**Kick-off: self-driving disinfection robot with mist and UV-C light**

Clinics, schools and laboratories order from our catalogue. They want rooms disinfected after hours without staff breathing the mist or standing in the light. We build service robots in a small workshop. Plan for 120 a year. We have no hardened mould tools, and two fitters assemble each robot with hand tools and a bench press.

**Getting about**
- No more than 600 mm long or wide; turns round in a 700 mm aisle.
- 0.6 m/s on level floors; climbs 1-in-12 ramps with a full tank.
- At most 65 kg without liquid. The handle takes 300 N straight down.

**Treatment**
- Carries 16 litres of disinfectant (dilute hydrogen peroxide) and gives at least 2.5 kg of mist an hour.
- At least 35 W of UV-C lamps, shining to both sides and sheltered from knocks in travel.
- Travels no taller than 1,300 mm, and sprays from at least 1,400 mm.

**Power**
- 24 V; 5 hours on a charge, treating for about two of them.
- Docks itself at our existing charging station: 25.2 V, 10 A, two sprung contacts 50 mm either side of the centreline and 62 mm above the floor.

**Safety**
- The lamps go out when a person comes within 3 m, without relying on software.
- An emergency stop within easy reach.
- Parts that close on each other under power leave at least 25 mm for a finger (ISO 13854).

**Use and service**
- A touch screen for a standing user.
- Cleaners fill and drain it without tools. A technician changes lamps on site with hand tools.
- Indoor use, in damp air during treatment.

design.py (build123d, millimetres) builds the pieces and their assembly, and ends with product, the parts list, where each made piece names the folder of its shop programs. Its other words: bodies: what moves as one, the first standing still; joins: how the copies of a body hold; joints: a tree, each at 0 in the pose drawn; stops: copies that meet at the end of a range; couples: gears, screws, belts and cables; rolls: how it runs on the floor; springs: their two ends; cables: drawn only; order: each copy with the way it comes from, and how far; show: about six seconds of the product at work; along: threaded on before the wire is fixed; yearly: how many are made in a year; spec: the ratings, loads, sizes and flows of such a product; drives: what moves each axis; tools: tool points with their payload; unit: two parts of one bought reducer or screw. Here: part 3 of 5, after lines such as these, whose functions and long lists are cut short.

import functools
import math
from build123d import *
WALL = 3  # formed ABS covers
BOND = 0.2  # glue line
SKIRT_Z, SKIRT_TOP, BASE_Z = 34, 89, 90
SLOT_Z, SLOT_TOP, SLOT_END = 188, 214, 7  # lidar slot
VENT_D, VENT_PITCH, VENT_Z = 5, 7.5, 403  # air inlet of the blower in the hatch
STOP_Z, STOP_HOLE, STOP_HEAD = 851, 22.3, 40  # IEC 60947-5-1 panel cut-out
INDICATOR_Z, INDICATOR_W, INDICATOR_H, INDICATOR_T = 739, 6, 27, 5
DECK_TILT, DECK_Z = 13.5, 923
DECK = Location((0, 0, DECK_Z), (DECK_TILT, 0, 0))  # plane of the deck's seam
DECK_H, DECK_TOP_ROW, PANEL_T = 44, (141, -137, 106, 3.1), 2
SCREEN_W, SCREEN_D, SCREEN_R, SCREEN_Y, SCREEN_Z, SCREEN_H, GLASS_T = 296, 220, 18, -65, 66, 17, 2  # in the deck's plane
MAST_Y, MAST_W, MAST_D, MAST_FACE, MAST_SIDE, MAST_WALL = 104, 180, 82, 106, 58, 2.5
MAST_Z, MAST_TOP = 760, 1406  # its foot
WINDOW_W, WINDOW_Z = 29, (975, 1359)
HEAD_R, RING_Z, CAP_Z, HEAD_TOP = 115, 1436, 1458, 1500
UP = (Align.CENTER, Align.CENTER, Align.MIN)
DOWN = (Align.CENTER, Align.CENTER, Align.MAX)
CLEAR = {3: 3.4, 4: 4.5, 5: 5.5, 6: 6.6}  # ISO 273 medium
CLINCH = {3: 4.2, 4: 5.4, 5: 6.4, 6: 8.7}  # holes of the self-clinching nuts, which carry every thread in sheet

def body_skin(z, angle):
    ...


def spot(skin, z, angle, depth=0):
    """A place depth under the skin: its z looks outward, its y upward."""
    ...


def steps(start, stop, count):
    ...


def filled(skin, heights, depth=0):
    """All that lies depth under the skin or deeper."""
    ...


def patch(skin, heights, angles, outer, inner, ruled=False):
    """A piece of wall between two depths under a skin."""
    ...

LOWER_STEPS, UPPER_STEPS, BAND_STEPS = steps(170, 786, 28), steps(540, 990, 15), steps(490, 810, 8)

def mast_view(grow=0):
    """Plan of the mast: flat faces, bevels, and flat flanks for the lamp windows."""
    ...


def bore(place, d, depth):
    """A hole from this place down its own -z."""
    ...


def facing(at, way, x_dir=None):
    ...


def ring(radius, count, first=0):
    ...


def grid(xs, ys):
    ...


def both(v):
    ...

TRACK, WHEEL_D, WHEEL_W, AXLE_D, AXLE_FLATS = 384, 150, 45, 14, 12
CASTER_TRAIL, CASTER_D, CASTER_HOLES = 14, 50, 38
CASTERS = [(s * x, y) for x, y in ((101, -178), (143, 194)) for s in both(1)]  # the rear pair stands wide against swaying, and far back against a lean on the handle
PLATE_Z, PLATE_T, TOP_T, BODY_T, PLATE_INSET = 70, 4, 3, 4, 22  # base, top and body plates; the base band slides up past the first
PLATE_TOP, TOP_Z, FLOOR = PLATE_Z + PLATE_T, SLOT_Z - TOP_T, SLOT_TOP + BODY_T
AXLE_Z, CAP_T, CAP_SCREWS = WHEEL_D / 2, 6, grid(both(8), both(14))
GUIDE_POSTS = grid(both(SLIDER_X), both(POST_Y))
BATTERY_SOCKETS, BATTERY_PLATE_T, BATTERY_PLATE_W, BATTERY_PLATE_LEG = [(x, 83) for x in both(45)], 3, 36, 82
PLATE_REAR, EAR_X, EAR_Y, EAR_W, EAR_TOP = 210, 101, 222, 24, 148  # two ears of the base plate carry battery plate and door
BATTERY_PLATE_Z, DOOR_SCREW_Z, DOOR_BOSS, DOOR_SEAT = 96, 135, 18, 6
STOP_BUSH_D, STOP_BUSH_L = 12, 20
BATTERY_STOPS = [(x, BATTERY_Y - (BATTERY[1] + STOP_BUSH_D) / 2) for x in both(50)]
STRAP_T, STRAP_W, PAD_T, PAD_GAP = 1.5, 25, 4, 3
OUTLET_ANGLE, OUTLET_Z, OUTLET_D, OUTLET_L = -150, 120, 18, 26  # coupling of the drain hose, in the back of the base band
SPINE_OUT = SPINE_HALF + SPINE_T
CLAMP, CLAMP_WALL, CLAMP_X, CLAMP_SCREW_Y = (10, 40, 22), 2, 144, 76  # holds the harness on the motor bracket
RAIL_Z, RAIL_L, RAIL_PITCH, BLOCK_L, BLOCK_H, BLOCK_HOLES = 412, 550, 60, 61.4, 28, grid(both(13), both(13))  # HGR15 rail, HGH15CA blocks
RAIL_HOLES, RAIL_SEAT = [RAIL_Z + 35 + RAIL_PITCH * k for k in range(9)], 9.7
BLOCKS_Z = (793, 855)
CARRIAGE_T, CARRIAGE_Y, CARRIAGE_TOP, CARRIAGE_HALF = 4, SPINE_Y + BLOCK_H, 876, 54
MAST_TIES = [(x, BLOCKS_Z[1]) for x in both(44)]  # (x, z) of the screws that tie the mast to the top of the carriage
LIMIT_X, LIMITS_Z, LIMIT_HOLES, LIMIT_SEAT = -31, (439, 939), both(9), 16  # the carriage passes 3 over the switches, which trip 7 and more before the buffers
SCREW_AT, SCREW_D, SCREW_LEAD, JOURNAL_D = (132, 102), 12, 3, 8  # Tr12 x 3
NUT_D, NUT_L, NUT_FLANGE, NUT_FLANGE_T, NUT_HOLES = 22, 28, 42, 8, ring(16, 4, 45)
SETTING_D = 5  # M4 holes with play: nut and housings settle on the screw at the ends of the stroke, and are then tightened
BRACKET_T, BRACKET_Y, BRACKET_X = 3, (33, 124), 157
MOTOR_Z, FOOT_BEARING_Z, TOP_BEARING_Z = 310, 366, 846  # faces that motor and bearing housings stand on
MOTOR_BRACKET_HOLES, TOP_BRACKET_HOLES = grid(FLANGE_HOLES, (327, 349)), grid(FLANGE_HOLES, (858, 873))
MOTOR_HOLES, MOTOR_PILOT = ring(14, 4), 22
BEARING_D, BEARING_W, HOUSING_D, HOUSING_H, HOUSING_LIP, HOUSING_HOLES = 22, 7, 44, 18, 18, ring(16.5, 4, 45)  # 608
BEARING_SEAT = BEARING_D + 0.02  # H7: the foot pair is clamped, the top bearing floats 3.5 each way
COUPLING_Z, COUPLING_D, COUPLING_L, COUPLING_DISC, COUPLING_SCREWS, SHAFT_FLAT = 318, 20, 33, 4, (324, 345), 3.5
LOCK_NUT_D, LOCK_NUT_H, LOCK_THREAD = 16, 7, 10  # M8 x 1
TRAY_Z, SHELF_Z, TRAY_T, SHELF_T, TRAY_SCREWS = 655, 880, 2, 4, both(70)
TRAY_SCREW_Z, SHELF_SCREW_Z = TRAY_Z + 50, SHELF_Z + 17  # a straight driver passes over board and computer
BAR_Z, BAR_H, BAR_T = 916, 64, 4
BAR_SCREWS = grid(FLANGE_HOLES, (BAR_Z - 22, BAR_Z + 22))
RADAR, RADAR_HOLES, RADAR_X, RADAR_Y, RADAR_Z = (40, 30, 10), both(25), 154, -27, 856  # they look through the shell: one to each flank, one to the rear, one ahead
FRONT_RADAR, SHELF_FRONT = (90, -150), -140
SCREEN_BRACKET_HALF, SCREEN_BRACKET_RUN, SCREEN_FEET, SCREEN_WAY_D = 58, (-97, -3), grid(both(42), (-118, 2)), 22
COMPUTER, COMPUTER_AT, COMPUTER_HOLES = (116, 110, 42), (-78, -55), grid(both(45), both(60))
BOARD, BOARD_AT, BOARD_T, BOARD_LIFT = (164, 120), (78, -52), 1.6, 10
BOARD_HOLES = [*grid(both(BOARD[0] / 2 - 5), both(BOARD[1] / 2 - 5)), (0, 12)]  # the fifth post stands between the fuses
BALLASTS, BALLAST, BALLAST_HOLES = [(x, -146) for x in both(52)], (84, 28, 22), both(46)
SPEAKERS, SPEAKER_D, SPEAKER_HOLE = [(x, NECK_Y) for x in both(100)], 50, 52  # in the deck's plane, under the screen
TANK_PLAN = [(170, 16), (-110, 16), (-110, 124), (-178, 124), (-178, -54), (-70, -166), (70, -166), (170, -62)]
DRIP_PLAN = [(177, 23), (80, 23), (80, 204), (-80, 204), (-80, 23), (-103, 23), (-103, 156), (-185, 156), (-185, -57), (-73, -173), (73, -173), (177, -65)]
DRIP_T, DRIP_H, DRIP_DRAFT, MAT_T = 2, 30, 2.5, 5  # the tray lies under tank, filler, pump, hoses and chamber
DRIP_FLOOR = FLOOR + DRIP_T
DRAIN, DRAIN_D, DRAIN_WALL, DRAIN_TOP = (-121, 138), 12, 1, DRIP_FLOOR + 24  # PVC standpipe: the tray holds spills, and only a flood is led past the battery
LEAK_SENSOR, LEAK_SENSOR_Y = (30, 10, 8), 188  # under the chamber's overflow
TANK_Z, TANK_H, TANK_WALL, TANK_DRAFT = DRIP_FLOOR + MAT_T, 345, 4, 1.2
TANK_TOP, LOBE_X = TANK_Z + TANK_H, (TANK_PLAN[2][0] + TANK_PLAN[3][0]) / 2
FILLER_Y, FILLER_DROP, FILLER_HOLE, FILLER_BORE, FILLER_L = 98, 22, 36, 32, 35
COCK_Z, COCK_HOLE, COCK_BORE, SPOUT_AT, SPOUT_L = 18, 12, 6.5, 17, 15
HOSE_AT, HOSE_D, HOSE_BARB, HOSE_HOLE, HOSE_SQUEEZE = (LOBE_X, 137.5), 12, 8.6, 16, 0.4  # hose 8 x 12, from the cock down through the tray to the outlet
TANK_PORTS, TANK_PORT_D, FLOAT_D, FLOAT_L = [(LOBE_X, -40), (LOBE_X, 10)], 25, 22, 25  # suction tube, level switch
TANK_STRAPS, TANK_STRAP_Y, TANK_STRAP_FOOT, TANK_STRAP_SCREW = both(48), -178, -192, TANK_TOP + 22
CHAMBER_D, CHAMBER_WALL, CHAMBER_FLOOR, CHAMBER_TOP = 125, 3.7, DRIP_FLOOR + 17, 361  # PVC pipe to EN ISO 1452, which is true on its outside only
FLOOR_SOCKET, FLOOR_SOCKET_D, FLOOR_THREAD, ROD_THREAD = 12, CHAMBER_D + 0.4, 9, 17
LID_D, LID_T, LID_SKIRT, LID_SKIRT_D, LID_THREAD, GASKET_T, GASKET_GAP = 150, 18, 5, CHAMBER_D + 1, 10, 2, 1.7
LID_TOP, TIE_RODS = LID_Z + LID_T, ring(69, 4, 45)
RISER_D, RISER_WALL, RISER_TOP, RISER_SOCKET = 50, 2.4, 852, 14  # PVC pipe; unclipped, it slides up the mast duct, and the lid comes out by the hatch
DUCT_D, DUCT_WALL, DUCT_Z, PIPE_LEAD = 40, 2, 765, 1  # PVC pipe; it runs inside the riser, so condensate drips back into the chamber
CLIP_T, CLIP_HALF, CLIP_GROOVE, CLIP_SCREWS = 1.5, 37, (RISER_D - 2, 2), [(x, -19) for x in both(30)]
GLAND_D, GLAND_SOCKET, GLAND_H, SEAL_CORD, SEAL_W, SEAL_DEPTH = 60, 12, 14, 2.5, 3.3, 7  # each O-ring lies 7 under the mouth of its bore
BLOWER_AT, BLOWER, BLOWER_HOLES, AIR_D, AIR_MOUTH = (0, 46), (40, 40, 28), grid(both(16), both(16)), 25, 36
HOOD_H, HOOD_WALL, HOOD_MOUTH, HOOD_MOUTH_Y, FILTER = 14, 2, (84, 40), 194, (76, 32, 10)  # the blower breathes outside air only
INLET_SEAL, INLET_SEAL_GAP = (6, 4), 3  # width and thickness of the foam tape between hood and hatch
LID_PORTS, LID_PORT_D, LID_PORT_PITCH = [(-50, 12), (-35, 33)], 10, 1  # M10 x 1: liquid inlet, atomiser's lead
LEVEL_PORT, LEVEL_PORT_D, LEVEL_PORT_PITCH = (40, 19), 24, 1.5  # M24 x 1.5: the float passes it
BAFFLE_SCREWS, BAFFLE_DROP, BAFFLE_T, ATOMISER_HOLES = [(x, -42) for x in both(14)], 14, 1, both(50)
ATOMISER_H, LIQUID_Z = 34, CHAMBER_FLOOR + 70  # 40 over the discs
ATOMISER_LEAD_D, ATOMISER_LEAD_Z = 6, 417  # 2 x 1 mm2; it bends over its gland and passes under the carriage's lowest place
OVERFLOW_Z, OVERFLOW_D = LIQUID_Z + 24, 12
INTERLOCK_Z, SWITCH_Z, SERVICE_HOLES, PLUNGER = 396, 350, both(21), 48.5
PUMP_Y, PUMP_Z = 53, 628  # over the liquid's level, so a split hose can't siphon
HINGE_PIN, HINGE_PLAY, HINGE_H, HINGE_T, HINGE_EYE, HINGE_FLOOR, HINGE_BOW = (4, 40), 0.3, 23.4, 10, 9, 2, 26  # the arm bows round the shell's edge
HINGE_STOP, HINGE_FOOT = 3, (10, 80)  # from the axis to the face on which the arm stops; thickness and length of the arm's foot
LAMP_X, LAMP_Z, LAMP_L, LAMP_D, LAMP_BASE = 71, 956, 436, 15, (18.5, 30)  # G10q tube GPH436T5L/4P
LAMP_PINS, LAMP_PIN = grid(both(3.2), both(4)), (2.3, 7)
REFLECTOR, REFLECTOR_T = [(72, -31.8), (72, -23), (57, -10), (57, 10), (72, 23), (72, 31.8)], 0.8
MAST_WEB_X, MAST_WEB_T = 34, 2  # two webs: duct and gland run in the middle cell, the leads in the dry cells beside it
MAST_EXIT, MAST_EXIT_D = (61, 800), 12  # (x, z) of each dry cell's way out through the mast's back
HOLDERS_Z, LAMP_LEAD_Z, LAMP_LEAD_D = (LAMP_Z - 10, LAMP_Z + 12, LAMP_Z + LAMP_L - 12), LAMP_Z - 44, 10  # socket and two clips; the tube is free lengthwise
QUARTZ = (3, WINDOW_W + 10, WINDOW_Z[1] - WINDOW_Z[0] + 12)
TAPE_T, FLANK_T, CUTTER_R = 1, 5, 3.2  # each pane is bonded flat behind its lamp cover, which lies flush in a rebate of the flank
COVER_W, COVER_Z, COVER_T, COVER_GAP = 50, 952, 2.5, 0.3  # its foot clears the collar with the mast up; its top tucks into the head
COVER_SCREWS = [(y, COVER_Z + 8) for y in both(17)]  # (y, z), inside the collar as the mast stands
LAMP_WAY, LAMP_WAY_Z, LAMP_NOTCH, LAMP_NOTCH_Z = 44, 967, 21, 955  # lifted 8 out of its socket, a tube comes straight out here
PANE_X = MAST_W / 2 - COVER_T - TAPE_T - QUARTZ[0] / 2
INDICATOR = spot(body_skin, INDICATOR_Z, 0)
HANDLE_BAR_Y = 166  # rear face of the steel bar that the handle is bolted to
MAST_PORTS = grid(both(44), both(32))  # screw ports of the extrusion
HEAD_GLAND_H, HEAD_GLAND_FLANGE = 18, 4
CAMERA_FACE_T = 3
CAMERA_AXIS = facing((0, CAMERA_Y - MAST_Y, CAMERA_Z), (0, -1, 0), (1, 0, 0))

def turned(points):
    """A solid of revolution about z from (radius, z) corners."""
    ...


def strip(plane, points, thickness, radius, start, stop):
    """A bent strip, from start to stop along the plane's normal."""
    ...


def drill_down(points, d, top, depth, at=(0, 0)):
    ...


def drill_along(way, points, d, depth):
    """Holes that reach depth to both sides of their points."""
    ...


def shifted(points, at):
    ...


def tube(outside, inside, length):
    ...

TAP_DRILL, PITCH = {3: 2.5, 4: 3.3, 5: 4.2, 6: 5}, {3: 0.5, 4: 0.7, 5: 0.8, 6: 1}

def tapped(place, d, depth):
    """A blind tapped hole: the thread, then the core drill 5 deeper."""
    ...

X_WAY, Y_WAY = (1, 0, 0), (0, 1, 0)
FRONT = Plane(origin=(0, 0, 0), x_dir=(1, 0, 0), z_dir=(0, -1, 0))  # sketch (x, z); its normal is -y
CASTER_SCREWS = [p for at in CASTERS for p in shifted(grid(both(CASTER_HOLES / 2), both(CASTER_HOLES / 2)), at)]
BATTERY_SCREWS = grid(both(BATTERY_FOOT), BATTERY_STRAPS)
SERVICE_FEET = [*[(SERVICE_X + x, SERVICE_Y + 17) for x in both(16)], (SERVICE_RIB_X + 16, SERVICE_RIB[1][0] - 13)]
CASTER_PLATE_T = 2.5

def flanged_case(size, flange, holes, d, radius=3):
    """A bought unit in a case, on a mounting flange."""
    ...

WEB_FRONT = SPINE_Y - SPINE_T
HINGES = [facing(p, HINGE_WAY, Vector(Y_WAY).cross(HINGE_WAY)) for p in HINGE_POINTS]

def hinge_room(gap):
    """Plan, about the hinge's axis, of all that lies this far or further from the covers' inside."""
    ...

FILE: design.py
def make_hinge_arm():
    """A gooseneck, whose foot is bonded inside the hatch."""
    reach = HINGE_BOW + HINGE_T
    with BuildSketch() as foot:
        with Locations((0, HINGE_BOW + 1)):
            Rectangle(90, HINGE_FOOT[1], align=(Align.CENTER, Align.MIN))
        add(hinge_room(HINGE_FOOT[0]), mode=Mode.SUBTRACT)
    with BuildPart() as part:
        with BuildSketch():
            Circle(reach)
            Circle(HINGE_BOW, mode=Mode.SUBTRACT)
            Rectangle(2 * reach + 2, reach + 1, align=(Align.CENTER, Align.MIN), mode=Mode.INTERSECT)
            with Locations((0, HINGE_STOP)):
                Rectangle(reach, HINGE_T, align=(Align.MAX, Align.MAX))
            Circle(reach, mode=Mode.INTERSECT)
            Circle(HINGE_EYE / 2)
            add(foot.sketch)
            Circle((HINGE_PIN[0] + HINGE_PLAY) / 2, mode=Mode.SUBTRACT)
        extrude(amount=HINGE_H / 2, both=True)
        add(HINGES[1].inverse() * filled(body_skin, LOWER_STEPS, WALL + BOND / 4), mode=Mode.INTERSECT)
    return part.part


def make_hinge_pin():
    with BuildPart() as part:
        Cylinder(HINGE_PIN[0] / 2, HINGE_PIN[1], align=UP)
    return part.part


# ---------------------------------------------------------------- lift
def rail_section(grow=0):
    """Across the rail: x, and y from the spine."""
    half = [(7.5, 0), (7.5, 4), (5.5, 6), (5.5, 9), (7.5, 11), (7.5, 15 + grow)]
    with BuildSketch() as sketch:
        Polygon(*[(x + grow, y) for x, y in half], *[(-x - grow, y) for x, y in half[::-1]], align=None)
    return sketch.sketch


def make_rail():
    with BuildPart() as part:
        extrude(rail_section(), RAIL_L)
        drill_along(Y_WAY, [(0, 0, z - RAIL_Z) for z in RAIL_HOLES], CLEAR[4], 15)
        drill_along(Y_WAY, [(0, 15, z - RAIL_Z) for z in RAIL_HOLES], 7.5, 15 - RAIL_SEAT)
    return part.part


def make_rail_block():
    with BuildPart() as part:
        with Locations((0, BLOCK_H)):
            Box(34, BLOCK_H - 4.3, BLOCK_L, align=(Align.CENTER, Align.MAX, Align.CENTER))
        extrude(rail_section(0.04), BLOCK_L, both=True, mode=Mode.SUBTRACT)
        drill_along(Y_WAY, [(x, BLOCK_H, z) for x, z in BLOCK_HOLES], 4, 5)
    return part.part


def make_stop_bush():
    return tube(STOP_BUSH_D, 4, STOP_BUSH_L)


def make_limit_switch():
    with BuildPart() as part:
        Box(14, 28, 25, align=UP)
        drill_down([(0, y) for y in LIMIT_HOLES], CLEAR[3], 25, 25)
        drill_down([(0, y) for y in LIMIT_HOLES], 6.2, 25, 25 - LIMIT_SEAT)
    return part.part


def make_carriage():
    t, y, z = CARRIAGE_T, CARRIAGE_Y + CARRIAGE_T / 2, MAST_Z - CARRIAGE_T / 2
    front, rear = MAST_Y - MAST_D / 2 + 1, MAST_Y + MAST_D / 2 + 3
    with BuildPart() as part:
        add(strip(Plane.YZ, [(y, CARRIAGE_TOP), (y, z), (front + 10, z)], t, t, -CARRIAGE_HALF, CARRIAGE_HALF))
        with BuildSketch(Plane.XY.offset(MAST_Z)) as plan:
            x1, y0, y1 = SCREW_AT[0] + 23, SCREW_AT[1] - 23, SCREW_AT[1] + 23
            Polygon((-92, front), (92, front), (92, y0), (x1, y0), (x1, y1), (92, y1), (92, rear), (-92, rear), align=None)
            fillet(plan.vertices(), 5)
        extrude(amount=-t)
        drill_along(Y_WAY, [(x, y, bz + dz) for bz in BLOCKS_Z for x, dz in BLOCK_HOLES], CLEAR[4], t)
        drill_along(Y_WAY, [(x, y, tz) for x, tz in MAST_TIES], CLEAR[5], t)
        for points, d, at in ((MAST_PORTS, CLEAR[5], (0, MAST_Y)), ([(0, 0)], RISER_D + 6, (0, MAST_Y)),
                              ([(0, 0)], SCREW_D + 4, SCREW_AT), (NUT_HOLES, SETTING_D, SCREW_AT)):
            drill_down(points, d, MAST_Z, t, at)
    return part.part


MAST_PAD_T = MAST_Y - MAST_D / 2 - CARRIAGE_Y - CARRIAGE_T


def make_mast_pad():
    """Fills the gap that the carriage's bend leaves in front of the mast."""
    with BuildPart() as part:
        with BuildSketch():
            RectangleRounded(MAST_FACE - 2, 16, 3)
        extrude(amount=MAST_PAD_T)
        drill_down([(x, 0) for x, _ in MAST_TIES], CLEAR[5], MAST_PAD_T, MAST_PAD_T)
    return part.part


def make_motor_bracket():
    t, x = BRACKET_T, SPINE_OUT + BRACKET_T / 2
    low, high = MOTOR_Z + t / 2, FOOT_BEARING_Z - t / 2
    with BuildPart() as part:
        add(strip(FRONT, [(BRACKET_X, low), (x, low), (x, high), (BRACKET_X, high)], t, t, -BRACKET_Y[1], -BRACKET_Y[0]))
        drill_along(X_WAY, [(x, *p) for p in MOTOR_BRACKET_HOLES], CLEAR[5], t)
        for points, d, z in (([(0, 0)], MOTOR_PILOT + 0.2, low), (MOTOR_HOLES, CLEAR[3], low), ([(0, 0)], HOUSING_LIP, high), (HOUSING_HOLES, CLINCH[4], high)):
            drill_down(points, d, z + t / 2, t, SCREW_AT)
        bore(Pos(CLAMP_X, CLAMP_SCREW_Y, FOOT_BEARING_Z), CLINCH[4], t)
        with BuildSketch(Plane.XY.offset(FOOT_BEARING_Z)):  # ways for the motor's screws and their driver
            with Locations(SCREW_AT):
                for angle in (0, 90):
                    SlotCenterToCenter(2 * MOTOR_HOLES[0][0], 6.2, rotation=angle)
        extrude(amount=-t, mode=Mode.SUBTRACT)
    return part.part


def make_top_bracket():
    t, x, z = BRACKET_T, SPINE_OUT + BRACKET_T / 2, TOP_BEARING_Z - BRACKET_T / 2
    with BuildPart() as part:
        add(strip(FRONT, [(BRACKET_X, z), (x, z), (x, TOP_BRACKET_HOLES[-1][1] + 9)], t, t, -BRACKET_Y[1], -BRACKET_Y[0]))
        drill_along(X_WAY, [(x, *p) for p in TOP_BRACKET_HOLES], CLEAR[5], t)
        drill_down([(0, 0)], HOUSING_LIP, TOP_BEARING_Z, t, SCREW_AT)
        drill_down(HOUSING_HOLES, CLINCH[4], TOP_BEARING_Z, t, SCREW_AT)
    return part.part


def make_bearing_housing():
    seat, r = BEARING_SEAT / 2, HOUSING_D / 2
    with BuildPart() as part:
        add(turned([(seat + 0.5, 0), (r - 0.5, 0), (r, 0.5), (r, HOUSING_H), (HOUSING_LIP / 2, HOUSING_H), (HOUSING_LIP / 2, 2 * BEARING_W), (seat, 2 * BEARING_W), (seat, 0.5)]))
        drill_down(HOUSING_HOLES, SETTING_D, HOUSING_H, HOUSING_H)
    return part.part


def race(r):
    return [(r, 0), (r, 2.4), (r - 0.3, 2.5), (r - 0.3, 3), (r, 3.1), (r, BEARING_W)]


def make_bearing_inner():
    return turned([(JOURNAL_D / 2, 0), *race(6.25), (JOURNAL_D / 2, BEARING_W)])


def make_bearing_outer():
    return turned([(BEARING_D / 2, 0), (BEARING_D / 2, BEARING_W), *race(6.3)[::-1]])


TOP_JOURNAL_Z, SCREW_END = TOP_BEARING_Z + BEARING_W / 2, COUPLING_Z + (COUPLING_L + COUPLING_DISC) / 2 + 0.5


def make_lead_screw():
    foot, r, j = FOOT_BEARING_Z + 2 * BEARING_W, SCREW_D / 2, JOURNAL_D / 2
    with BuildPart() as part:
        add(turned([(0, SCREW_END), (j - 0.5, SCREW_END), (j, SCREW_END + 0.5), (j, foot), (r, foot), (r, TOP_JOURNAL_Z), (j, TOP_JOURNAL_Z), (j, TOP_JOURNAL_Z + 7.5), (j - 0.5, TOP_JOURNAL_Z + 8), (0, TOP_JOURNAL_Z + 8)]))
        with Locations((SHAFT_FLAT, 0, COUPLING_SCREWS[1])):
            Box(2, 8, 10, align=(Align.MIN, Align.CENTER, Align.CENTER), mode=Mode.SUBTRACT)
    return part.part


def make_lead_nut():
    bore_r = SCREW_D / 2 + 0.05
    with BuildPart() as part:
        add(turned([(bore_r, -NUT_L), (NUT_D / 2, -NUT_L), (NUT_D / 2, -NUT_FLANGE_T), (NUT_FLANGE / 2, -NUT_FLANGE_T), (NUT_FLANGE / 2, 0), (bore_r, 0)]))
        drill_down(NUT_HOLES, 4, 0, NUT_FLANGE_T)
    return part.part


def make_lock_nut():
    """Its nose bears on the inner ring alone."""
    j, r = JOURNAL_D / 2, LOCK_NUT_D / 2
    with BuildPart() as part:
        add(turned([(j, -LOCK_NUT_H), (r, -LOCK_NUT_H), (r, -1), (6, -1), (6, 0), (j, 0)]))
        with Locations((0, 0, -LOCK_NUT_H)):
            Box(14, LOCK_NUT_D, LOCK_NUT_H, align=UP, mode=Mode.INTERSECT)
    return part.part


def make_coupling():
    r, j, top = COUPLING_D / 2, JOURNAL_D / 2, COUPLING_L
    low, high = (COUPLING_L - COUPLING_DISC) / 2, (COUPLING_L + COUPLING_DISC) / 2
    with BuildPart() as part:
        add(turned([(j + 0.4, 0), (r, 0), (r, low), (r - 0.5, low), (r - 0.5, high), (r, high), (r, top), (j + 0.4, top), (j, top - 0.4), (j, 0.4)]))
        for z in COUPLING_SCREWS:
            bore(facing((r, 0, z - COUPLING_Z), X_WAY), 4, r)
    return part.part


def make_lift_motor():
    """Gearhead, motor and encoder; the mounting face is at z = 0."""
    with BuildPart() as part:
        add(turned([(0, -86), (16, -86), (16, -74), (17.5, -74), (17.5, -30), (18, -30), (18, 0), (MOTOR_PILOT / 2, 0), (MOTOR_PILOT / 2, 2), (4.05, 2), (4.05, -8), (6.1, -8), (6.1, -12.2), (0, -12.2)]))
        drill_down(MOTOR_HOLES, 3, 0, 7)
    return part.part


def make_lift_motor_shaft():
    with BuildPart() as part:
        add(turned([(0, -12.1), (6, -12.1), (6, -8.1), (3.99, -8.1), (3.99, 21.5), (3.5, 22), (0, 22)]))
        with Locations((SHAFT_FLAT, 0, 7)):
            Box(2, 8, 15, align=(Align.MIN, Align.CENTER, Align.MIN), mode=Mode.SUBTRACT)
    return part.part


# ---------------------------------------------------------------- mast, built round its own axis at its true height
PORT_D, PORT_DEPTH = TAP_DRILL[5], 16


def mast_section():
    """The extrusion: three cells, four open screw ports, grooves for the two reflectors, and thick flanks for the covers' rebates."""
    x, y = REFLECTOR[-1]
    with BuildSketch() as inside:
        with Locations(MAST_PORTS):
            Circle(PORT_D / 2 + MAST_WALL)
        with Locations([(px, math.copysign(abs(py) + 5, py)) for px, py in MAST_PORTS]):
            Rectangle(9, 6)
        with Locations(grid([s * (x + d) for s in both(1) for d in both(1.8)], both(y - 0.3))):
            Rectangle(2, 5)
        with Locations([(v, 0) for v in both(MAST_WEB_X)]):
            Rectangle(MAST_WEB_T, MAST_D - MAST_WALL)
        with Locations([(v, 0) for v in both(MAST_W / 2 - (FLANK_T + 1.5) / 2)]):
            Rectangle(FLANK_T - 1.5, MAST_SIDE - 2.4)
    with BuildSketch() as sketch:
        add(mast_view())
        offset(amount=-MAST_WALL, mode=Mode.SUBTRACT)
        add(inside.sketch)
        with Locations(MAST_PORTS):
            Circle(PORT_D / 2, mode=Mode.SUBTRACT)
        with Locations([(px, math.copysign(abs(py) - 3.5, py)) for px, py in MAST_PORTS]):
            Rectangle(2.2, 5, mode=Mode.SUBTRACT)
    return sketch.sketch


def flank_slot(width, low):
    """Side view (y, z) of a cut that runs out at the mast's top."""
    with BuildSketch() as sketch:
        with Locations((0, low)):
            RectangleRounded(width, MAST_TOP + 20 - low, CUTTER_R, align=(Align.CENTER, Align.MIN))
    return sketch.sketch


def lamp_way():
    with BuildSketch() as sketch:
        add(flank_slot(LAMP_WAY, LAMP_WAY_Z))
        add(flank_slot(LAMP_NOTCH, LAMP_NOTCH_Z))
    return sketch.sketch


MAST_TIE_HOLES, MAST_TIE_THREAD = [facing((x, -MAST_D / 2, z), (0, -1, 0)) for x, z in MAST_TIES], 10
BEVEL = (MAST_D - MAST_SIDE) / (MAST_W - MAST_FACE)
MAST_GROMMETS = [facing((s * MAST_EXIT[0], MAST_D / 2 - (MAST_EXIT[0] - MAST_FACE / 2) * BEVEL, MAST_EXIT[1]), (s * BEVEL, 1, 0), (0, 0, 1)) for s in both(1)]
COVER_HOLES = [[facing((s * MAST_W / 2, y, z), (s, 0, 0)) for y, z in COVER_SCREWS] for s in both(1)]


def make_mast():
    with BuildPart() as part:
        with BuildSketch(Plane.XY.offset(MAST_Z)):
            add(mast_section())
        extrude(amount=MAST_TOP - MAST_Z)
        for view, depth in ((flank_slot(COVER_W, COVER_Z), COVER_T), (lamp_way(), FLANK_T + 1)):
            with BuildSketch(*[Plane.YZ.offset(x) for x in both(MAST_W / 2)]):
                add(view)
            extrude(amount=depth, both=True, mode=Mode.SUBTRACT)
        for place in COVER_HOLES[0] + COVER_HOLES[1]:
            bore(place, CLINCH[3], FLANK_T + 1)
        for place in MAST_GROMMETS:
            bore(place * Pos(0, 0, 1), MAST_EXIT_D, MAST_WALL + 2)
        for place in MAST_TIE_HOLES:
            tapped(place, 5, MAST_TIE_THREAD)
        for z in (MAST_Z + PORT_DEPTH, MAST_TOP):
            drill_down(MAST_PORTS, 5, z, PORT_DEPTH)
    return part.part


COUNTERSINK_M3 = 6.8  # ISO 10642


def make_lamp_cover():
    """Built flat, its y being the height. With the mast up and its two screws out, its foot swings out and it drops free of the head."""
    with BuildPart() as part:
        with BuildSketch():
            with Locations((0, COVER_Z + COVER_GAP)):
                RectangleRounded(COVER_W - 2 * COVER_GAP, MAST_TOP - COVER_Z - 2 * COVER_GAP, CUTTER_R, align=(Align.CENTER, Align.MIN))
            with Locations((0, sum(WINDOW_Z) / 2)):
                RectangleRounded(WINDOW_W, WINDOW_Z[1] - WINDOW_Z[0], 1, mode=Mode.SUBTRACT)
        extrude(amount=COVER_T)
        with Locations([(y, z, COVER_T) for y, z in COVER_SCREWS]):
            CounterSinkHole(CLEAR[3] / 2, COUNTERSINK_M3 / 2, COVER_T, 90)
    return part.part


def make_lamp_window():
    with BuildPart() as part:
        Box(*QUARTZ)
    return part.part


def make_window_seal():
    """Tape all round the pane's edge; it takes up what aluminium grows more than quartz."""
    with BuildPart() as part:
        Box(TAPE_T, *QUARTZ[1:])
        Box(TAPE_T, WINDOW_W + 2, WINDOW_Z[1] - WINDOW_Z[0] + 4, mode=Mode.SUBTRACT)
    return part.part


def make_reflector():
    with BuildPart() as part:
        add(strip(Plane.XY, REFLECTOR, REFLECTOR_T, 1, MAST_Z, MAST_TOP - 0.4))
        drill_along(X_WAY, [(REFLECTOR[2][0], 0, z) for z in HOLDERS_Z], CLEAR[3], 1)
        drill_along(X_WAY, [(REFLECTOR[2][0], 0, LAMP_LEAD_Z)], LAMP_LEAD_D, 1)
    return part.part


def make_lamp():
    with BuildPart() as part:
        Cylinder(LAMP_D / 2, LAMP_L, align=UP)
        with Locations([(0, 0, z) for z in (0, LAMP_L - LAMP_BASE[1])]):
            Cylinder(LAMP_BASE[0] / 2, LAMP_BASE[1], align=UP)
        with Locations(LAMP_PINS):
            Cylinder(LAMP_PIN[0] / 2, LAMP_PIN[1], align=DOWN)
    return part.part


HOLDER_BACK = REFLECTOR[2][0] + REFLECTOR_T / 2
HOLDER_FOOT, HOLDER_THREAD = HOLDER_BACK - LAMP_X, 3.6


def make_lamp_socket():
    """Round the tube's axis, with its screw at z = 0."""
    top = LAMP_Z - HOLDERS_Z[0]
    with BuildPart() as part:
        with BuildSketch():
            Circle(10)
            with Locations((HOLDER_FOOT, 0)):
                Rectangle(-HOLDER_FOOT, 12, align=(Align.MIN, Align.CENTER))
        extrude(amount=top, both=True)
        drill_down(LAMP_PINS, LAMP_PIN[0], top, LAMP_PIN[1] + 1)
        bore(facing((HOLDER_FOOT, 0, 0), (-1, 0, 0)), 3, HOLDER_THREAD)
    return part.part


def make_lamp_clip():
    r = LAMP_BASE[0] / 2
    with BuildPart() as part:
        with BuildSketch():
            Circle(r + 0.5)
            with Locations((HOLDER_FOOT, 0)):
                Rectangle(5.5, 7, align=(Align.MIN, Align.CENTER))
            Circle(r, mode=Mode.SUBTRACT)
            with Locations((5, 0)):
                Rectangle(10, 20, align=(Align.MIN, Align.CENTER), mode=Mode.SUBTRACT)
        extrude(amount=5, both=True)
        bore(facing((HOLDER_FOOT, 0, 0), (-1, 0, 0)), 3, HOLDER_THREAD)
    return part.part


GLAND_BORE, GLAND_GROOVE = DUCT_D + 0.6, DUCT_D + 4.4  # O-ring 40 x 2.5, squeezed 12%


def make_duct_gland():
    """Cemented on the riser's top, which is at z = 0; no liquid stands on its seal."""
    socket, way = RISER_D / 2 + 0.1, GLAND_BORE / 2
    with BuildPart() as part:
        add(turned([(socket + 1, -GLAND_SOCKET), (GLAND_D / 2, -GLAND_SOCKET), (GLAND_D / 2, GLAND_H), (way + 2, GLAND_H), (way, GLAND_H - 2), (way, 0), (socket, 0), (socket, 1 - GLAND_SOCKET)]))
        with Locations((0, 0, GLAND_H - SEAL_DEPTH)):
            Cylinder(GLAND_GROOVE / 2, SEAL_W, mode=Mode.SUBTRACT)
    return part.part


def make_o_ring(inside):
    with BuildPart() as part:
        Torus((inside + SEAL_CORD) / 2, SEAL_CORD / 2)
    return part.part


DUCT_L = RING_Z - HEAD_GLAND_FLANGE - DUCT_Z


def led_in_pipe(d, wall, length):
    """A pipe whose foot is chamfered to enter an O-ring."""
    r = d / 2
    return turned([(r - wall, 0), (r - PIPE_LEAD, 0), (r, 3 * PIPE_LEAD), (r, length), (r - wall, length)])


def make_mast_duct():
    return led_in_pipe(DUCT_D, DUCT_WALL, DUCT_L)


# ---------------------------------------------------------------- tank and mist chamber
RISER_Z = LID_TOP - RISER_SOCKET
RISER_L = RISER_TOP - RISER_Z


def make_riser():
    with BuildPart() as part:
        add(led_in_pipe(RISER_D, RISER_WALL, RISER_L))
        add(Pos(0, 0, RISER_SOCKET - 0.2) * tube(RISER_D + 2, *CLIP_GROOVE), mode=Mode.SUBTRACT)
    return part.part


def make_riser_clip():
    with BuildPart() as part:
        with BuildSketch():
            RectangleRounded(2 * CLIP_HALF, 34, 4, align=(Align.CENTER, Align.MAX))
            Circle(CLIP_GROOVE[0] / 2 + 0.2, mode=Mode.SUBTRACT)
        extrude(amount=CLIP_T)
        drill_down(CLIP_SCREWS, CLEAR[4], CLIP_T, CLIP_T)
    return part.part


def plan(outline, grow, corner, nook):
    """An outline moved outward by grow, with round corners and nooks."""
    corners = [Vector(*p) for p in outline]
    ways = [(b - a).normalized() for a, b in zip(corners, corners[1:] + corners[:1])]
    outs = [Vector(w.Y, -w.X) for w in ways]
    points = [p + (a + b) * (grow / (1 + a.dot(b))) for p, a, b in zip(corners, outs[-1:] + outs, outs)]
    with BuildSketch() as sketch:
        Polygon(*[(p.X, p.Y) for p in points], align=None)
        for p, a, b in zip(points, ways[-1:] + ways, ways):
            fillet(sketch.vertices().sort_by_distance(p)[0], corner + grow if a.cross(b).Z > 0 else nook - grow)
    return sketch.sketch


def tank_plan(grow=0):
    return plan(TANK_PLAN, grow, 22, 7)


TANK_SLOPE = math.tan(math.radians(TANK_DRAFT))
TANK_TAPER = TANK_H / 2 * TANK_SLOPE
FILLER = facing((LOBE_X, FILLER_Y, TANK_H - FILLER_DROP), (0, 1, 1), X_WAY)
COCK = facing((LOBE_X, TANK_PLAN[2][1] - TANK_TAPER + COCK_Z * TANK_SLOPE, COCK_Z), (0, 1, -TANK_SLOPE), X_WAY)
TANK_FLOOR = facing((*TANK_PLAN[3], 0), (-1, 1, 28))  # underside of the tank; it falls 1 in 20 to the corner beside the cock


def tank_body(inset=0):
    with BuildPart() as part:
        loft([Pos(0, 0, z) * tank_plan(grow - inset) for z, grow in ((inset, -TANK_TAPER), (TANK_H / 2, 0), (TANK_H - inset, -TANK_TAPER))], ruled=True)
        split(bisect_by=Plane(FILLER).offset(-inset), keep=Keep.BOTTOM)
        split(bisect_by=Plane(TANK_FLOOR).offset(inset), keep=Keep.TOP)
        fillet(part.faces().sort_by(Axis.Z)[0].edges(), 6 - inset)  # it ends under the cock's flange
        fillet(part.faces().sort_by(Axis.Z)[-1].edges() + part.faces().sort_by_distance(FILLER.position)[0].edges(), 8 - inset)
    return part.part


def make_tank():
    with BuildPart() as part:
        add(tank_body())
        add(tank_body(TANK_WALL), mode=Mode.SUBTRACT)
        bore(FILLER, FILLER_HOLE, TANK_WALL + 1)
        bore(COCK * Pos(0, 0, 1), COCK_HOLE, TANK_WALL + 2)
        drill_down(TANK_PORTS, TANK_PORT_D, TANK_H, TANK_WALL + 1)
    return part.part


def make_filler_neck():
    way, r = FILLER_BORE / 2, FILLER_HOLE / 2
    return turned([(way, -TANK_WALL), (r, -TANK_WALL), (r, 0), (r + 4, 0), (r + 4, 3), (r + 1, 3), (r + 1, FILLER_L), (way, FILLER_L)])


def make_drain_cock():
    spout = facing((0, 0, SPOUT_AT), Y_WAY)
    with BuildPart() as part:
        add(turned([(0, -TANK_WALL), (COCK_HOLE / 2, -TANK_WALL), (COCK_HOLE / 2, 0), (10, 0), (10, 3), (7, 3), (7, 26), (0, 26)]))
        with Locations(spout):
            Cylinder(HOSE_BARB / 2, SPOUT_L, align=UP)
            Cylinder(3, 12, align=DOWN)
        with Locations((0, -14, SPOUT_AT)):
            Box(28, 4, 7)
        bore(Pos(0, 0, SPOUT_AT + 4), 8, SPOUT_AT + 4 + TANK_WALL)
        bore(spout * Pos(0, 0, SPOUT_L), COCK_BORE, SPOUT_L)
    return part.part


def make_drain_outlet():
    r, barb, way = OUTLET_D / 2, HOSE_BARB / 2, COCK_BORE / 2
    return turned([(0, -12), (way, -12), (way, -OUTLET_L), (barb, -OUTLET_L), (barb, -15), (r, -15), (r, 0), (r + 4, 0), (r + 3, 3), (6, 3), (5.5, 2.5), (5.5, -9), (0, -9)])


def make_drain_outlet_nut():
    return tube(OUTLET_D + 7, OUTLET_D, 5)


def make_drain_pipe():
    return tube(DRAIN_D, DRAIN_D - 2 * DRAIN_WALL, DRAIN_TOP - SKIRT_Z)


def make_leak_sensor():
    with BuildPart() as part:
        Box(*LEAK_SENSOR, align=UP)
    return part.part


def make_filler_plug():
    r = FILLER_BORE / 2 + 0.2
    with BuildPart() as part:
        add(turned([(0, -14), (r - 1.5, -14), (r, -12), (r, 0), (r + 6, 0), (r + 6, 8), (0, 8)]))
        bore(Pos(0, 0, 8), 1.5, 22)  # vent
    return part.part


STEM_D, STEM_TOP, FITTING_THREAD = 6, 16, 10
BARB_D, BARB_L, BARB_BORE = 4.6, 9, 3  # for hose 4 x 6


def probe(length, foot):
    """A stem that hangs length into a vessel, with a strainer or float at its end."""
    return turned([(0, -length), (foot / 2, -length), (foot / 2, FLOAT_L - length), (STEM_D / 2, FLOAT_L - length), (STEM_D / 2, STEM_TOP), (0, STEM_TOP)])


def make_suction_tube():
    length = TANK_H - TANK_WALL - 10  # it ends just over the sloping floor
    with BuildPart() as part:
        add(probe(length, 20))
        add(Pos(0, 0, STEM_TOP - BARB_L) * tube(STEM_D + 1, BARB_D, BARB_L), mode=Mode.SUBTRACT)
        bore(Pos(0, 0, STEM_TOP), BARB_BORE, STEM_TOP + length)
    return part.part


def make_tank_level_switch():
    """One float for empty and one for full."""
    with BuildPart() as part:
        add(probe(TANK_H - 15, FLOAT_D))
        with Locations((0, 0, -16)):
            Cylinder(FLOAT_D / 2, FLOAT_L, align=DOWN)
    return part.part


def make_tank_grommet():
    r, way = TANK_PORT_D / 2 + 0.6, STEM_D / 2 - 0.4
    return turned([(way, -8), (r - 1.2, -8), (r, -6), (r, 0), (r + 2, 0), (r + 2, 2), (way, 2)])


def fitting_body(d=LID_PORT_D):
    """A thread under a hexagon."""
    with BuildPart() as part:
        Cylinder(d / 2, FITTING_THREAD, align=DOWN)
        with BuildSketch():
            RegularPolygon({10: 14, 24: 27}[d] / 2, 6, major_radius=False)
        extrude(amount=5)
    return part.part


def make_chamber_level_switch():
    """The float runs in a stilling tube, out of the fountains."""
    length, level = LID_TOP - LIQUID_Z + 16, LIQUID_Z - LID_TOP
    with BuildPart() as part:
        Cylinder(11, length, align=DOWN)
        with Locations((0, 0, -FITTING_THREAD)):
            Cylinder(10.2, length, align=DOWN, mode=Mode.SUBTRACT)
        drill_along(X_WAY, [(0, 0, -LID_T - 6)], 4, 12)  # vents
        Cylinder(STEM_D / 2, length, align=DOWN)
        with Locations((0, 0, level)):
            Cylinder(9.5, 16)
        add(fitting_body(LEVEL_PORT_D))
    return part.part


ELBOW_Z, ELBOW_L = 11, 16


def make_dip_tube():
    """Feeds the chamber at its floor; with the pump running backwards, it empties it."""
    length = LID_TOP - CHAMBER_FLOOR - 3
    with BuildPart() as part:
        add(fitting_body())
        Cylinder(STEM_D / 2, length, align=DOWN)
        Cylinder(5, STEM_TOP, align=UP)
        with Locations(facing((0, 0, ELBOW_Z), (0, -1, 0))):
            Cylinder(BARB_D / 2, ELBOW_L, align=UP)
            Cylinder(BARB_BORE / 2, ELBOW_L, align=UP, mode=Mode.SUBTRACT)
        bore(Pos(0, 0, ELBOW_Z + 2), BARB_BORE, ELBOW_Z + 2 + length)
    return part.part


def make_overflow():
    """An elbow out of the chamber's wall, whose face is at y = 0; the duckbill in its mouth keeps the mist in."""
    r, reach = OVERFLOW_D / 2, 18
    with BuildPart() as part:
        with Locations(facing((0, -CHAMBER_WALL - 1, 0), Y_WAY)):
            Cylinder(r - 0.05, reach + CHAMBER_WALL, align=UP)
        with Locations((0, reach, r + 1)):
            Cylinder(r + 1, 32, align=DOWN)
        bore(Pos(0, reach, r - 1), OVERFLOW_D - 2.5, 27)
        bore(facing((0, reach, 0), Y_WAY), OVERFLOW_D - 3, reach + CHAMBER_WALL + 1)
    return part.part


def make_lid_gland():
    with BuildPart() as part:
        add(fitting_body())
        Cylinder(6, STEM_TOP, align=UP)
        chamfer(part.edges().group_by(Axis.Z)[-1], 2)
        bore(Pos(0, 0, STEM_TOP), ATOMISER_LEAD_D + 0.2, STEM_TOP + FITTING_THREAD)
    return part.part


def make_grommet(hole, wall, way):
    """For a hole in a wall whose face is z = 0."""
    lip, t = hole / 2 + 1, 1.5
    return turned([(way / 2, -wall - t), (lip, -wall - t), (lip, -wall), (hole / 2, -wall), (hole / 2, 0), (lip, 0), (lip, t), (way / 2, t)])


def drip_body(inset=0, over=0):
    with BuildPart() as part:
        loft([Pos(0, 0, z) * plan(DRIP_PLAN, (z - DRIP_H) * math.tan(math.radians(DRIP_DRAFT)) - inset, 22, 4) for z in (inset, DRIP_H + over)], ruled=True)
        fillet(part.faces().sort_by(Axis.Z)[0].edges(), 5 - inset)
    return part.part


def make_drip_tray():
    with BuildPart() as part:
        add(drip_body())
        add(drip_body(DRIP_T, 1), mode=Mode.SUBTRACT)
        bore(Pos(*DRAIN, DRIP_T), DRAIN_D + 0.2, DRIP_T)
        bore(Pos(*HOSE_AT, DRIP_T), HOSE_HOLE, DRIP_T)
    return part.part


def make_tank_mat():
    with BuildPart() as part:
        extrude(tank_plan(-7), MAT_T + 30)
        split(bisect_by=Plane(Pos(0, 0, MAT_T) * TANK_FLOOR), keep=Keep.BOTTOM)
    return part.part


def make_tank_strap():
    t = STRAP_T
    web, top, foot = WEB_FRONT - t / 2, TANK_TOP + PAD_GAP + t / 2, FLOOR + t / 2
    with BuildPart() as part:
        add(strip(Plane.YZ, [(web, TANK_STRAP_SCREW + 9), (web, top), (TANK_STRAP_Y, top), (TANK_STRAP_Y, foot), (TANK_STRAP_FOOT - 9, foot)], t, t, -STRAP_W / 2, STRAP_W / 2))
        drill_along(Y_WAY, [(0, web, TANK_STRAP_SCREW)], CLEAR[5], t)
        drill_down([(0, TANK_STRAP_FOOT)], CLEAR[5], FLOOR + t, t)
    return part.part


CHAMBER_BORE = CHAMBER_D - 2 * CHAMBER_WALL

OVERFLOW_HOLE = facing((0, CHAMBER_D / 2, OVERFLOW_Z - CHAMBER_FLOOR), Y_WAY)
FLOOR_T = CHAMBER_FLOOR - DRIP_FLOOR - BOND
FLOOR_H = FLOOR_T + FLOOR_SOCKET
LID_SOCKET_D, LID_GROOVE = RISER_D + 0.6, RISER_D + 4  # O-ring 50 x 2.5, squeezed 20%; the riser tilts in it to follow the mast
HOOD_SCREWS = shifted(BLOWER_HOLES[2:], BLOWER_AT)


def make_chamber():
    with BuildPart() as part:
        add(tube(CHAMBER_D, CHAMBER_BORE, CHAMBER_TOP - CHAMBER_FLOOR))
        bore(OVERFLOW_HOLE, OVERFLOW_D, CHAMBER_WALL + 1)
    return part.part


def make_chamber_floor():
    r, socket = LID_D / 2, FLOOR_SOCKET_D / 2
    with BuildPart() as part:
        add(turned([(0, 0), (r - 2, 0), (r, 2), (r, FLOOR_H), (socket + 1, FLOOR_H), (socket, FLOOR_H - 1), (socket, FLOOR_T), (0, FLOOR_T)]))
        for y in ATOMISER_HOLES:
            tapped(Pos(0, y, FLOOR_T), 4, FLOOR_THREAD)
        for x, y in TIE_RODS:
            tapped(Pos(x, y, FLOOR_H), 5, ROD_THREAD)
    return part.part


def make_chamber_lid():
    r, skirt, socket, mouth = LID_D / 2, LID_SKIRT_D / 2, LID_SOCKET_D / 2, RISER_D / 2 - RISER_WALL
    with BuildPart() as part:
        add(turned([(mouth, 0), (skirt, 0), (skirt, 1 - LID_SKIRT), (skirt + 1, -LID_SKIRT), (r, -LID_SKIRT), (r, LID_T - 1), (r - 1, LID_T),
                    (socket + 0.5, LID_T), (socket, LID_T - 0.5), (socket, LID_T - RISER_SOCKET), (mouth, LID_T - RISER_SOCKET)]))
        with Locations((0, 0, LID_T - SEAL_DEPTH)):
            Cylinder(LID_GROOVE / 2, SEAL_W, mode=Mode.SUBTRACT)
        for points, d in ((TIE_RODS, CLEAR[5]), ([BLOWER_AT], AIR_D), (LID_PORTS, LID_PORT_D), ([LEVEL_PORT], LEVEL_PORT_D)):
            drill_down(points, d, LID_T, LID_T + LID_SKIRT)
        with Locations((*BLOWER_AT, LID_T)):  # funnel under the blower
            Cone(AIR_D / 2, AIR_MOUTH / 2, (AIR_MOUTH - AIR_D) / 2, align=DOWN, mode=Mode.SUBTRACT)
        for points, d in ((HOOD_SCREWS, 3), (CLIP_SCREWS, 4)):
            for x, y in points:
                tapped(Pos(x, y, LID_T), d, LID_THREAD)
        for x, y in BAFFLE_SCREWS:
            tapped(Location((x, y, 0), (180, 0, 0)), 4, LID_THREAD)
    return part.part


def make_lid_gasket():
    return tube(CHAMBER_D + 0.4, CHAMBER_BORE - 0.4, GASKET_T)


def make_baffle():
    """Hangs under the riser's mouth and stops the splashes."""
    y = BAFFLE_SCREWS[0][1]
    with BuildPart() as part:
        add(strip(Plane.YZ, [(y - 7, -BAFFLE_T / 2), (y + 11, -BAFFLE_T / 2), (y + 11, -BAFFLE_DROP), (28, -BAFFLE_DROP)], BAFFLE_T, 1.5, -26, 26))
        drill_down(BAFFLE_SCREWS, CLEAR[4], 0, BAFFLE_T)
    return part.part


def make_atomiser():
    with BuildPart() as part:
        Cylinder(44, ATOMISER_H, align=UP)
        with BuildSketch():
            SlotOverall(112, 16, rotation=90)
        extrude(amount=2)
        drill_down(ring(28, 6), 20, ATOMISER_H, 4)
        drill_down([(0, y) for y in ATOMISER_HOLES], CLEAR[4], 2, 2)
    return part.part


def make_blower():
    with BuildPart() as part:
        with BuildSketch():
            RectangleRounded(*BLOWER[:2], 3)
            Circle(BLOWER[0] / 2 - 1.5, mode=Mode.SUBTRACT)
            Circle(8)
            with PolarLocations(13, 5):
                Rectangle(13, 1.5)
        extrude(amount=BLOWER[2])
        drill_down(BLOWER_HOLES, CLEAR[3], BLOWER[2], BLOWER[2])
    return part.part


HOOD_MOUTH_AT = facing((0, HOOD_MOUTH_Y - MAST_Y - BLOWER_AT[1], HOOD_H - HOOD_MOUTH[1] / 2), Y_WAY, X_WAY)


def hood_body(inset=0, back=0):
    """Over the blower, whose top is at z = 0, and down behind it to the vents."""
    half, rear, wide = BLOWER[0] / 2, HOOD_MOUTH_AT.position.Y - back, HOOD_MOUTH[0] / 2 - inset
    with BuildPart() as part:
        with BuildSketch(Plane.XY.offset(inset)):
            side = [(half - inset, inset - half), (wide, half - 6), (wide, rear)]
            Polygon(*side, *[(-x, y) for x, y in side[::-1]], align=None)
        extrude(amount=HOOD_H - 2 * inset)
        with Locations((0, rear, HOOD_H - inset)):
            Box(2 * wide, rear - half - 1 - inset, HOOD_MOUTH[1] - 2 * inset, align=(Align.CENTER, Align.MAX, Align.MAX))
    return part.part


def hood_rim(size, outer, inner):
    """A frame round the filter, between two depths under the hatch's skin."""
    with BuildPart() as part:
        with BuildSketch(Plane(HOOD_MOUTH_AT).offset(-2)):
            Rectangle(*size)
            Rectangle(*FILTER[:2], mode=Mode.SUBTRACT)
        extrude(amount=12)
        add(BLOWER_TOP.inverse() * patch(body_skin, steps(VENT_Z - 30, VENT_Z + 30, 2), steps(160, 200, 8), outer, inner), mode=Mode.INTERSECT)
    return part.part


def make_air_hood():
    with BuildPart() as part:
        add(hood_body())
        add(hood_rim(HOOD_MOUTH, WALL + INLET_SEAL_GAP, 20))
        add(hood_body(HOOD_WALL, FILTER[2] + HOOD_WALL), mode=Mode.SUBTRACT)
        with Locations(BLOWER_HOLES[2:]):
            Cylinder(3.5, HOOD_H, align=UP)
        drill_down(BLOWER_HOLES[2:], CLEAR[3], HOOD_H, HOOD_H)
        bore(Pos(0, 0, HOOD_WALL), BLOWER[0] - 3, HOOD_WALL)
        with Locations(HOOD_MOUTH_AT):
            Box(*FILTER, align=DOWN, mode=Mode.SUBTRACT)
            Box(FILTER[0] - 6, FILTER[1] - 6, FILTER[2] + HOOD_WALL, align=DOWN, mode=Mode.SUBTRACT)
    return part.part


def make_air_filter():
    with BuildPart() as part:
        Box(FILTER[0] + 0.6, FILTER[1] + 0.6, FILTER[2], align=UP)
    return part.part


def make_inlet_seal():
    seat = WALL + INLET_SEAL_GAP
    return hood_rim([v + 2 * INLET_SEAL[0] for v in FILTER[:2]], seat - INLET_SEAL[1], seat)


def service_unit(size):
    return flanged_case(size, (52, 20), [(x, 0) for x in SERVICE_HOLES], CLEAR[4], 6)


def make_pump():
    with BuildPart() as part:
        add(service_unit((30, 70, 32)))
        with Locations([facing((x, 35, 16), Y_WAY) for x in both(8)]):
            Cylinder(BARB_D / 2, 10, align=UP)
    return part.part


def make_main_switch():
    with BuildPart() as part:
        add(service_unit((30, 46, 26)))
        with Locations((0, 0, 26)):
            Box(8, 24, 7, align=UP)
    return part.part


def make_hatch_switch():
    with BuildPart() as part:
        add(service_unit((30, 40, 26)))
        Cylinder(4, PLUNGER, align=UP)
        fillet(part.edges().group_by(Axis.Z)[-1], 3)
    return part.part


# ---------------------------------------------------------------- electrics
def make_computer():
    with BuildPart() as part:
        add(flanged_case(COMPUTER, (COMPUTER[0], COMPUTER[1] + 20), COMPUTER_HOLES, CLEAR[4]))
        with Locations([(x, 0, COMPUTER[2]) for x in range(-48, 49, 8)]):  # fins
            Box(4, COMPUTER[1], 7, align=DOWN, mode=Mode.SUBTRACT)
    return part.part


def make_ballast():
    return flanged_case(BALLAST, (BALLAST[0] + 16, BALLAST[1]), [(x, 0) for x in BALLAST_HOLES], CLEAR[3])


def make_radar():
    return flanged_case(RADAR, (RADAR[0] + 20, 14), [(x, 0) for x in RADAR_HOLES], CLEAR[3])


def make_speaker():
    return turned([(0, -9), (SPEAKER_D / 2 - 4, 0), (SPEAKER_D / 2, 0), (SPEAKER_D / 2, -4), (14, -13), (14, -22), (0, -22)])


def make_power_board():
    with BuildPart() as part:
        Box(*BOARD, BOARD_T, align=UP)
        drill_down(BOARD_HOLES, 3.2, BOARD_T, BOARD_T)
    return part.part


STOP_LAND, STOP_BACK = 0.5, -6


def make_stop_body():
    return turned([(0, -48), (10.5, -48), (10.5, -18), (11, -18), (11, STOP_LAND), (15, STOP_LAND), (15, 6), (9, 7), (9, 10), (0, 10)])


def make_stop_mushroom():
    r = STOP_HEAD / 2
    with BuildPart() as part:
        with BuildSketch(Plane.XZ):
            with BuildLine():
                Polyline((0, 20), (0, 10), (r - 1, 10), (r, 11), (r, 16))
                ThreePointArc((r, 16), (r / 2, 19), (0, 20))
            make_face()
        revolve(axis=Axis.Z)
    return part.part


def make_stop_nut():
    return tube(29, 22, 6)


def make_indicator_lens():
    with BuildPart() as part:
        with BuildSketch():
            SlotOverall(INDICATOR_H, INDICATOR_W, rotation=90)
        extrude(amount=INDICATOR_T)
    return part.part


def make_led_module(length):
    with BuildPart() as part:
        Box(10, length, 3, align=DOWN)
    return part.part


# ---------------------------------------------------------------- standard parts
def socket(size, top, depth):
    with BuildSketch(Plane.XY.offset(top)) as hexagon:
        RegularPolygon(size / 2, 6, major_radius=False)
    extrude(hexagon.sketch, -depth, mode=Mode.SUBTRACT)


@functools.cache
def screw(kind):
    """A screw by its name, such as "Button screw M5x8"."""
    form, size = kind.rsplit(" M", 1)
    d, length = map(int, size.split("x"))
    shank = [(0, -length), (d * 0.39, -length), (d / 2, -length + d * 0.11)]
    with BuildPart() as part:
        if form == "Cap screw":
            r = {3: 5.5, 4: 7, 5: 8.5, 6: 10}[d] / 2
            add(turned([*shank, (d / 2, 0), (r, 0), (r, 0.9 * d), (r - 0.1 * d, d), (0, d)]))
            socket({3: 2.5, 4: 3, 5: 4, 6: 5}[d], d, 0.55 * d)
        elif form in ("Button screw", "Stainless screw"):
            r, h = {3: 5.7, 4: 7.6, 5: 9.5, 6: 10.5}[d] / 2, 0.55 * d
            add(turned([*shank, (d / 2, 0), (r, 0), (r, 0.15 * h), (0.8 * r, 0.62 * h), (0.45 * r, h), (0, h)]))
            socket({3: 2, 4: 2.5, 5: 3, 6: 4}[d], h, 0.6 * h)
        elif form == "Countersunk screw":
            add(turned([*shank, (d / 2, -0.62 * d), (1.12 * d, 0), (0, 0)]))
            socket({3: 2, 4: 2.5, 6: 4}[d], 0, 0.4 * d)
        else:  # set screws and threaded rods
            add(turned([*shank, (d / 2, 0), (0, 0)]))
    return part.part


def make_nut():
    with BuildPart() as part:
        with BuildSketch():
            RegularPolygon(4, 6, major_radius=False)
            Circle(2.5, mode=Mode.SUBTRACT)
        extrude(amount=4.7)
    return part.part


WASHER_T = 1.6


def make_washer():
    return tube(12, 6.4, WASHER_T)


@functools.cache
def make_clinch_nut(d):
    r, h = {3: (3.15, 1.5), 4: (3.95, 2), 5: (4.35, 2), 6: (5.5, 4)}[d]
    return turned([(d / 2, -0.9), (CLINCH[d] / 2, -0.9), (CLINCH[d] / 2, 0), (r, 0), (r, h), (d / 2, h)])


def make_board_standoff():
    return tube(CLINCH[3], 3, TRAY_T + BOARD_LIFT)


def make_insert(d, length):
    return turned([(d / 2, -length), (d / 2 + 0.5, -length), (d / 2 + 0.5, 0), (d / 2, 0)])


# ---------------------------------------------------------------- where things stand
FLIP = Rot(180, 0, 0)
SIDES = both(1)  # copy 1 is the robot's right, copy 2 its left
MAST, LIFT_AXIS = Pos(0, MAST_Y), Pos(*SCREW_AT)
FLANKS = [MAST * Rot(0, 0, 180), MAST]
HUBS = [facing((s * TRACK / 2, 0, AXLE_Z), (s, 0, 0), (0, s, 0)) for s in SIDES]
CASTER_HUBS = [(x, y + CASTER_TRAIL, CASTER_D / 2) for x, y in CASTERS]
TRAY_TOP, SHELF_TOP = TRAY_Z + TRAY_T, SHELF_Z + SHELF_T
BOARD_TOP = TRAY_TOP + BOARD_LIFT + BOARD_T
CARRIAGE_LOW, TIE_ROD_TOP = MAST_Z - CARRIAGE_T, LID_TOP + 8
BEARINGS_Z = (FOOT_BEARING_Z, FOOT_BEARING_Z + BEARING_W, TOP_JOURNAL_Z)
CAMERA = MAST * CAMERA_AXIS * Pos(0, 0, -CAMERA_FACE_T)
STRIP_LED, INDICATOR_LED = spot(body_skin, 400, 0, 5.65), INDICATOR * Pos(0, 0, 0.4 - INDICATOR_T - BOND)
SPEAKER_PLACES = [DECK * Pos(x, y, DECK_H) for x, y in SPEAKERS]
DECK_WAY = (0, -math.sin(math.radians(DECK_TILT)), math.cos(math.radians(DECK_TILT)))
NECK, SCREEN = DECK * Pos(0, 0, DECK_H + PANEL_T), DECK * Pos(0, 0, SCREEN_Z)
TANK, BLOWER_TOP = Pos(0, 0, TANK_Z), MAST * Pos(*BLOWER_AT, LID_TOP + BLOWER[2])
PUMP = facing((-SPINE_OUT, PUMP_Y, PUMP_Z), (-1, 0, 0), (0, 0, -1))
RADARS = [*[facing((s * RADAR_X, RADAR_Y, RADAR_Z), (s, 0, 0), (0, s, 0)) for s in SIDES], facing((0, HANDLE_BAR_Y, BAR_Z), Y_WAY, (-1, 0, 0)),
          facing((*FRONT_RADAR, RADAR_Z), (0, -1, 0), X_WAY)]
PANES = [f * Pos(PANE_X, 0, sum(WINDOW_Z) / 2) for f in FLANKS]


def standing(points, z, at=(0, 0)):
    return [Pos(at[0] + x, at[1] + y, z) for x, y in points]


def hanging(points, z, at=(0, 0)):
    return [place * FLIP for place in standing(points, z, at)]


def looking(way, points, x_dir=None):
    return [facing(p, way, x_dir) for p in points]


LEFT, RIGHT, REAR, AHEAD, ABOVE, BELOW = (1, 0, 0), (-1, 0, 0), (0, 1, 0), (0, -1, 0), (0, 0, 1), (0, 0, -1)
# Every screw goes in with medium thread locker, but for those in plastics.
SCREWS = {
    "casters": ("Button screw M5x10", hanging(CASTER_SCREWS, PLATE_Z - CASTER_PLATE_T)),
    "battery plate": ("Button screw M5x10", looking(REAR, [(x, EAR_Y + BATTERY_PLATE_T, BATTERY_PLATE_Z) for x in both(EAR_X)])),
    "battery door": ("Button screw M5x12", looking(REAR, [(x, EAR_Y + DOOR_SEAT, DOOR_SCREW_Z) for x in both(EAR_X)])),
    "battery stops": ("Cap screw M4x30", standing(BATTERY_STOPS, PLATE_TOP + STOP_BUSH_L)),
    "battery straps": ("Button screw M5x8", standing(BATTERY_SCREWS, PLATE_TOP + STRAP_T)),
    "motor bracket": ("Button screw M5x8", looking(LEFT, [(SPINE_OUT + BRACKET_T, *p) for p in MOTOR_BRACKET_HOLES])),
    "top bracket": ("Button screw M5x8", looking(LEFT, [(SPINE_OUT + BRACKET_T, *p) for p in TOP_BRACKET_HOLES])),
    "handle bar right": ("Button screw M5x10", looking(RIGHT, [(-SPINE_OUT - BAR_T, *p) for p in BAR_SCREWS])),
    "handle bar left": ("Button screw M5x10", looking(LEFT, [(SPINE_OUT + BAR_T, *p) for p in BAR_SCREWS])),
    "tank strap feet": ("Button screw M5x8", standing([(x, TANK_STRAP_FOOT) for x in TANK_STRAPS], FLOOR + STRAP_T)),
    "tank strap heads": ("Button screw M5x8", looking(AHEAD, [(x, WEB_FRONT - STRAP_T, TANK_STRAP_SCREW) for x in TANK_STRAPS])),
    "tray": ("Button screw M5x8", looking(AHEAD, [(x, WEB_FRONT - TRAY_T, TRAY_SCREW_Z) for x in TRAY_SCREWS])),
    "shelf": ("Button screw M5x10", looking(AHEAD, [(x, WEB_FRONT - SHELF_T, SHELF_SCREW_Z) for x in TRAY_SCREWS])),
    "screen bracket": ("Button screw M5x10", standing(SCREEN_FEET, SHELF_TOP + TRAY_T)),
    "service bracket": ("Button screw M5x8", standing(SERVICE_FEET, FLOOR + TRAY_T)),
    "guide post feet": ("Button screw M5x12", hanging(GUIDE_POSTS, PLATE_Z)),
    "guide post heads": ("Button screw M5x12", standing(GUIDE_POSTS, SLOT_Z)),
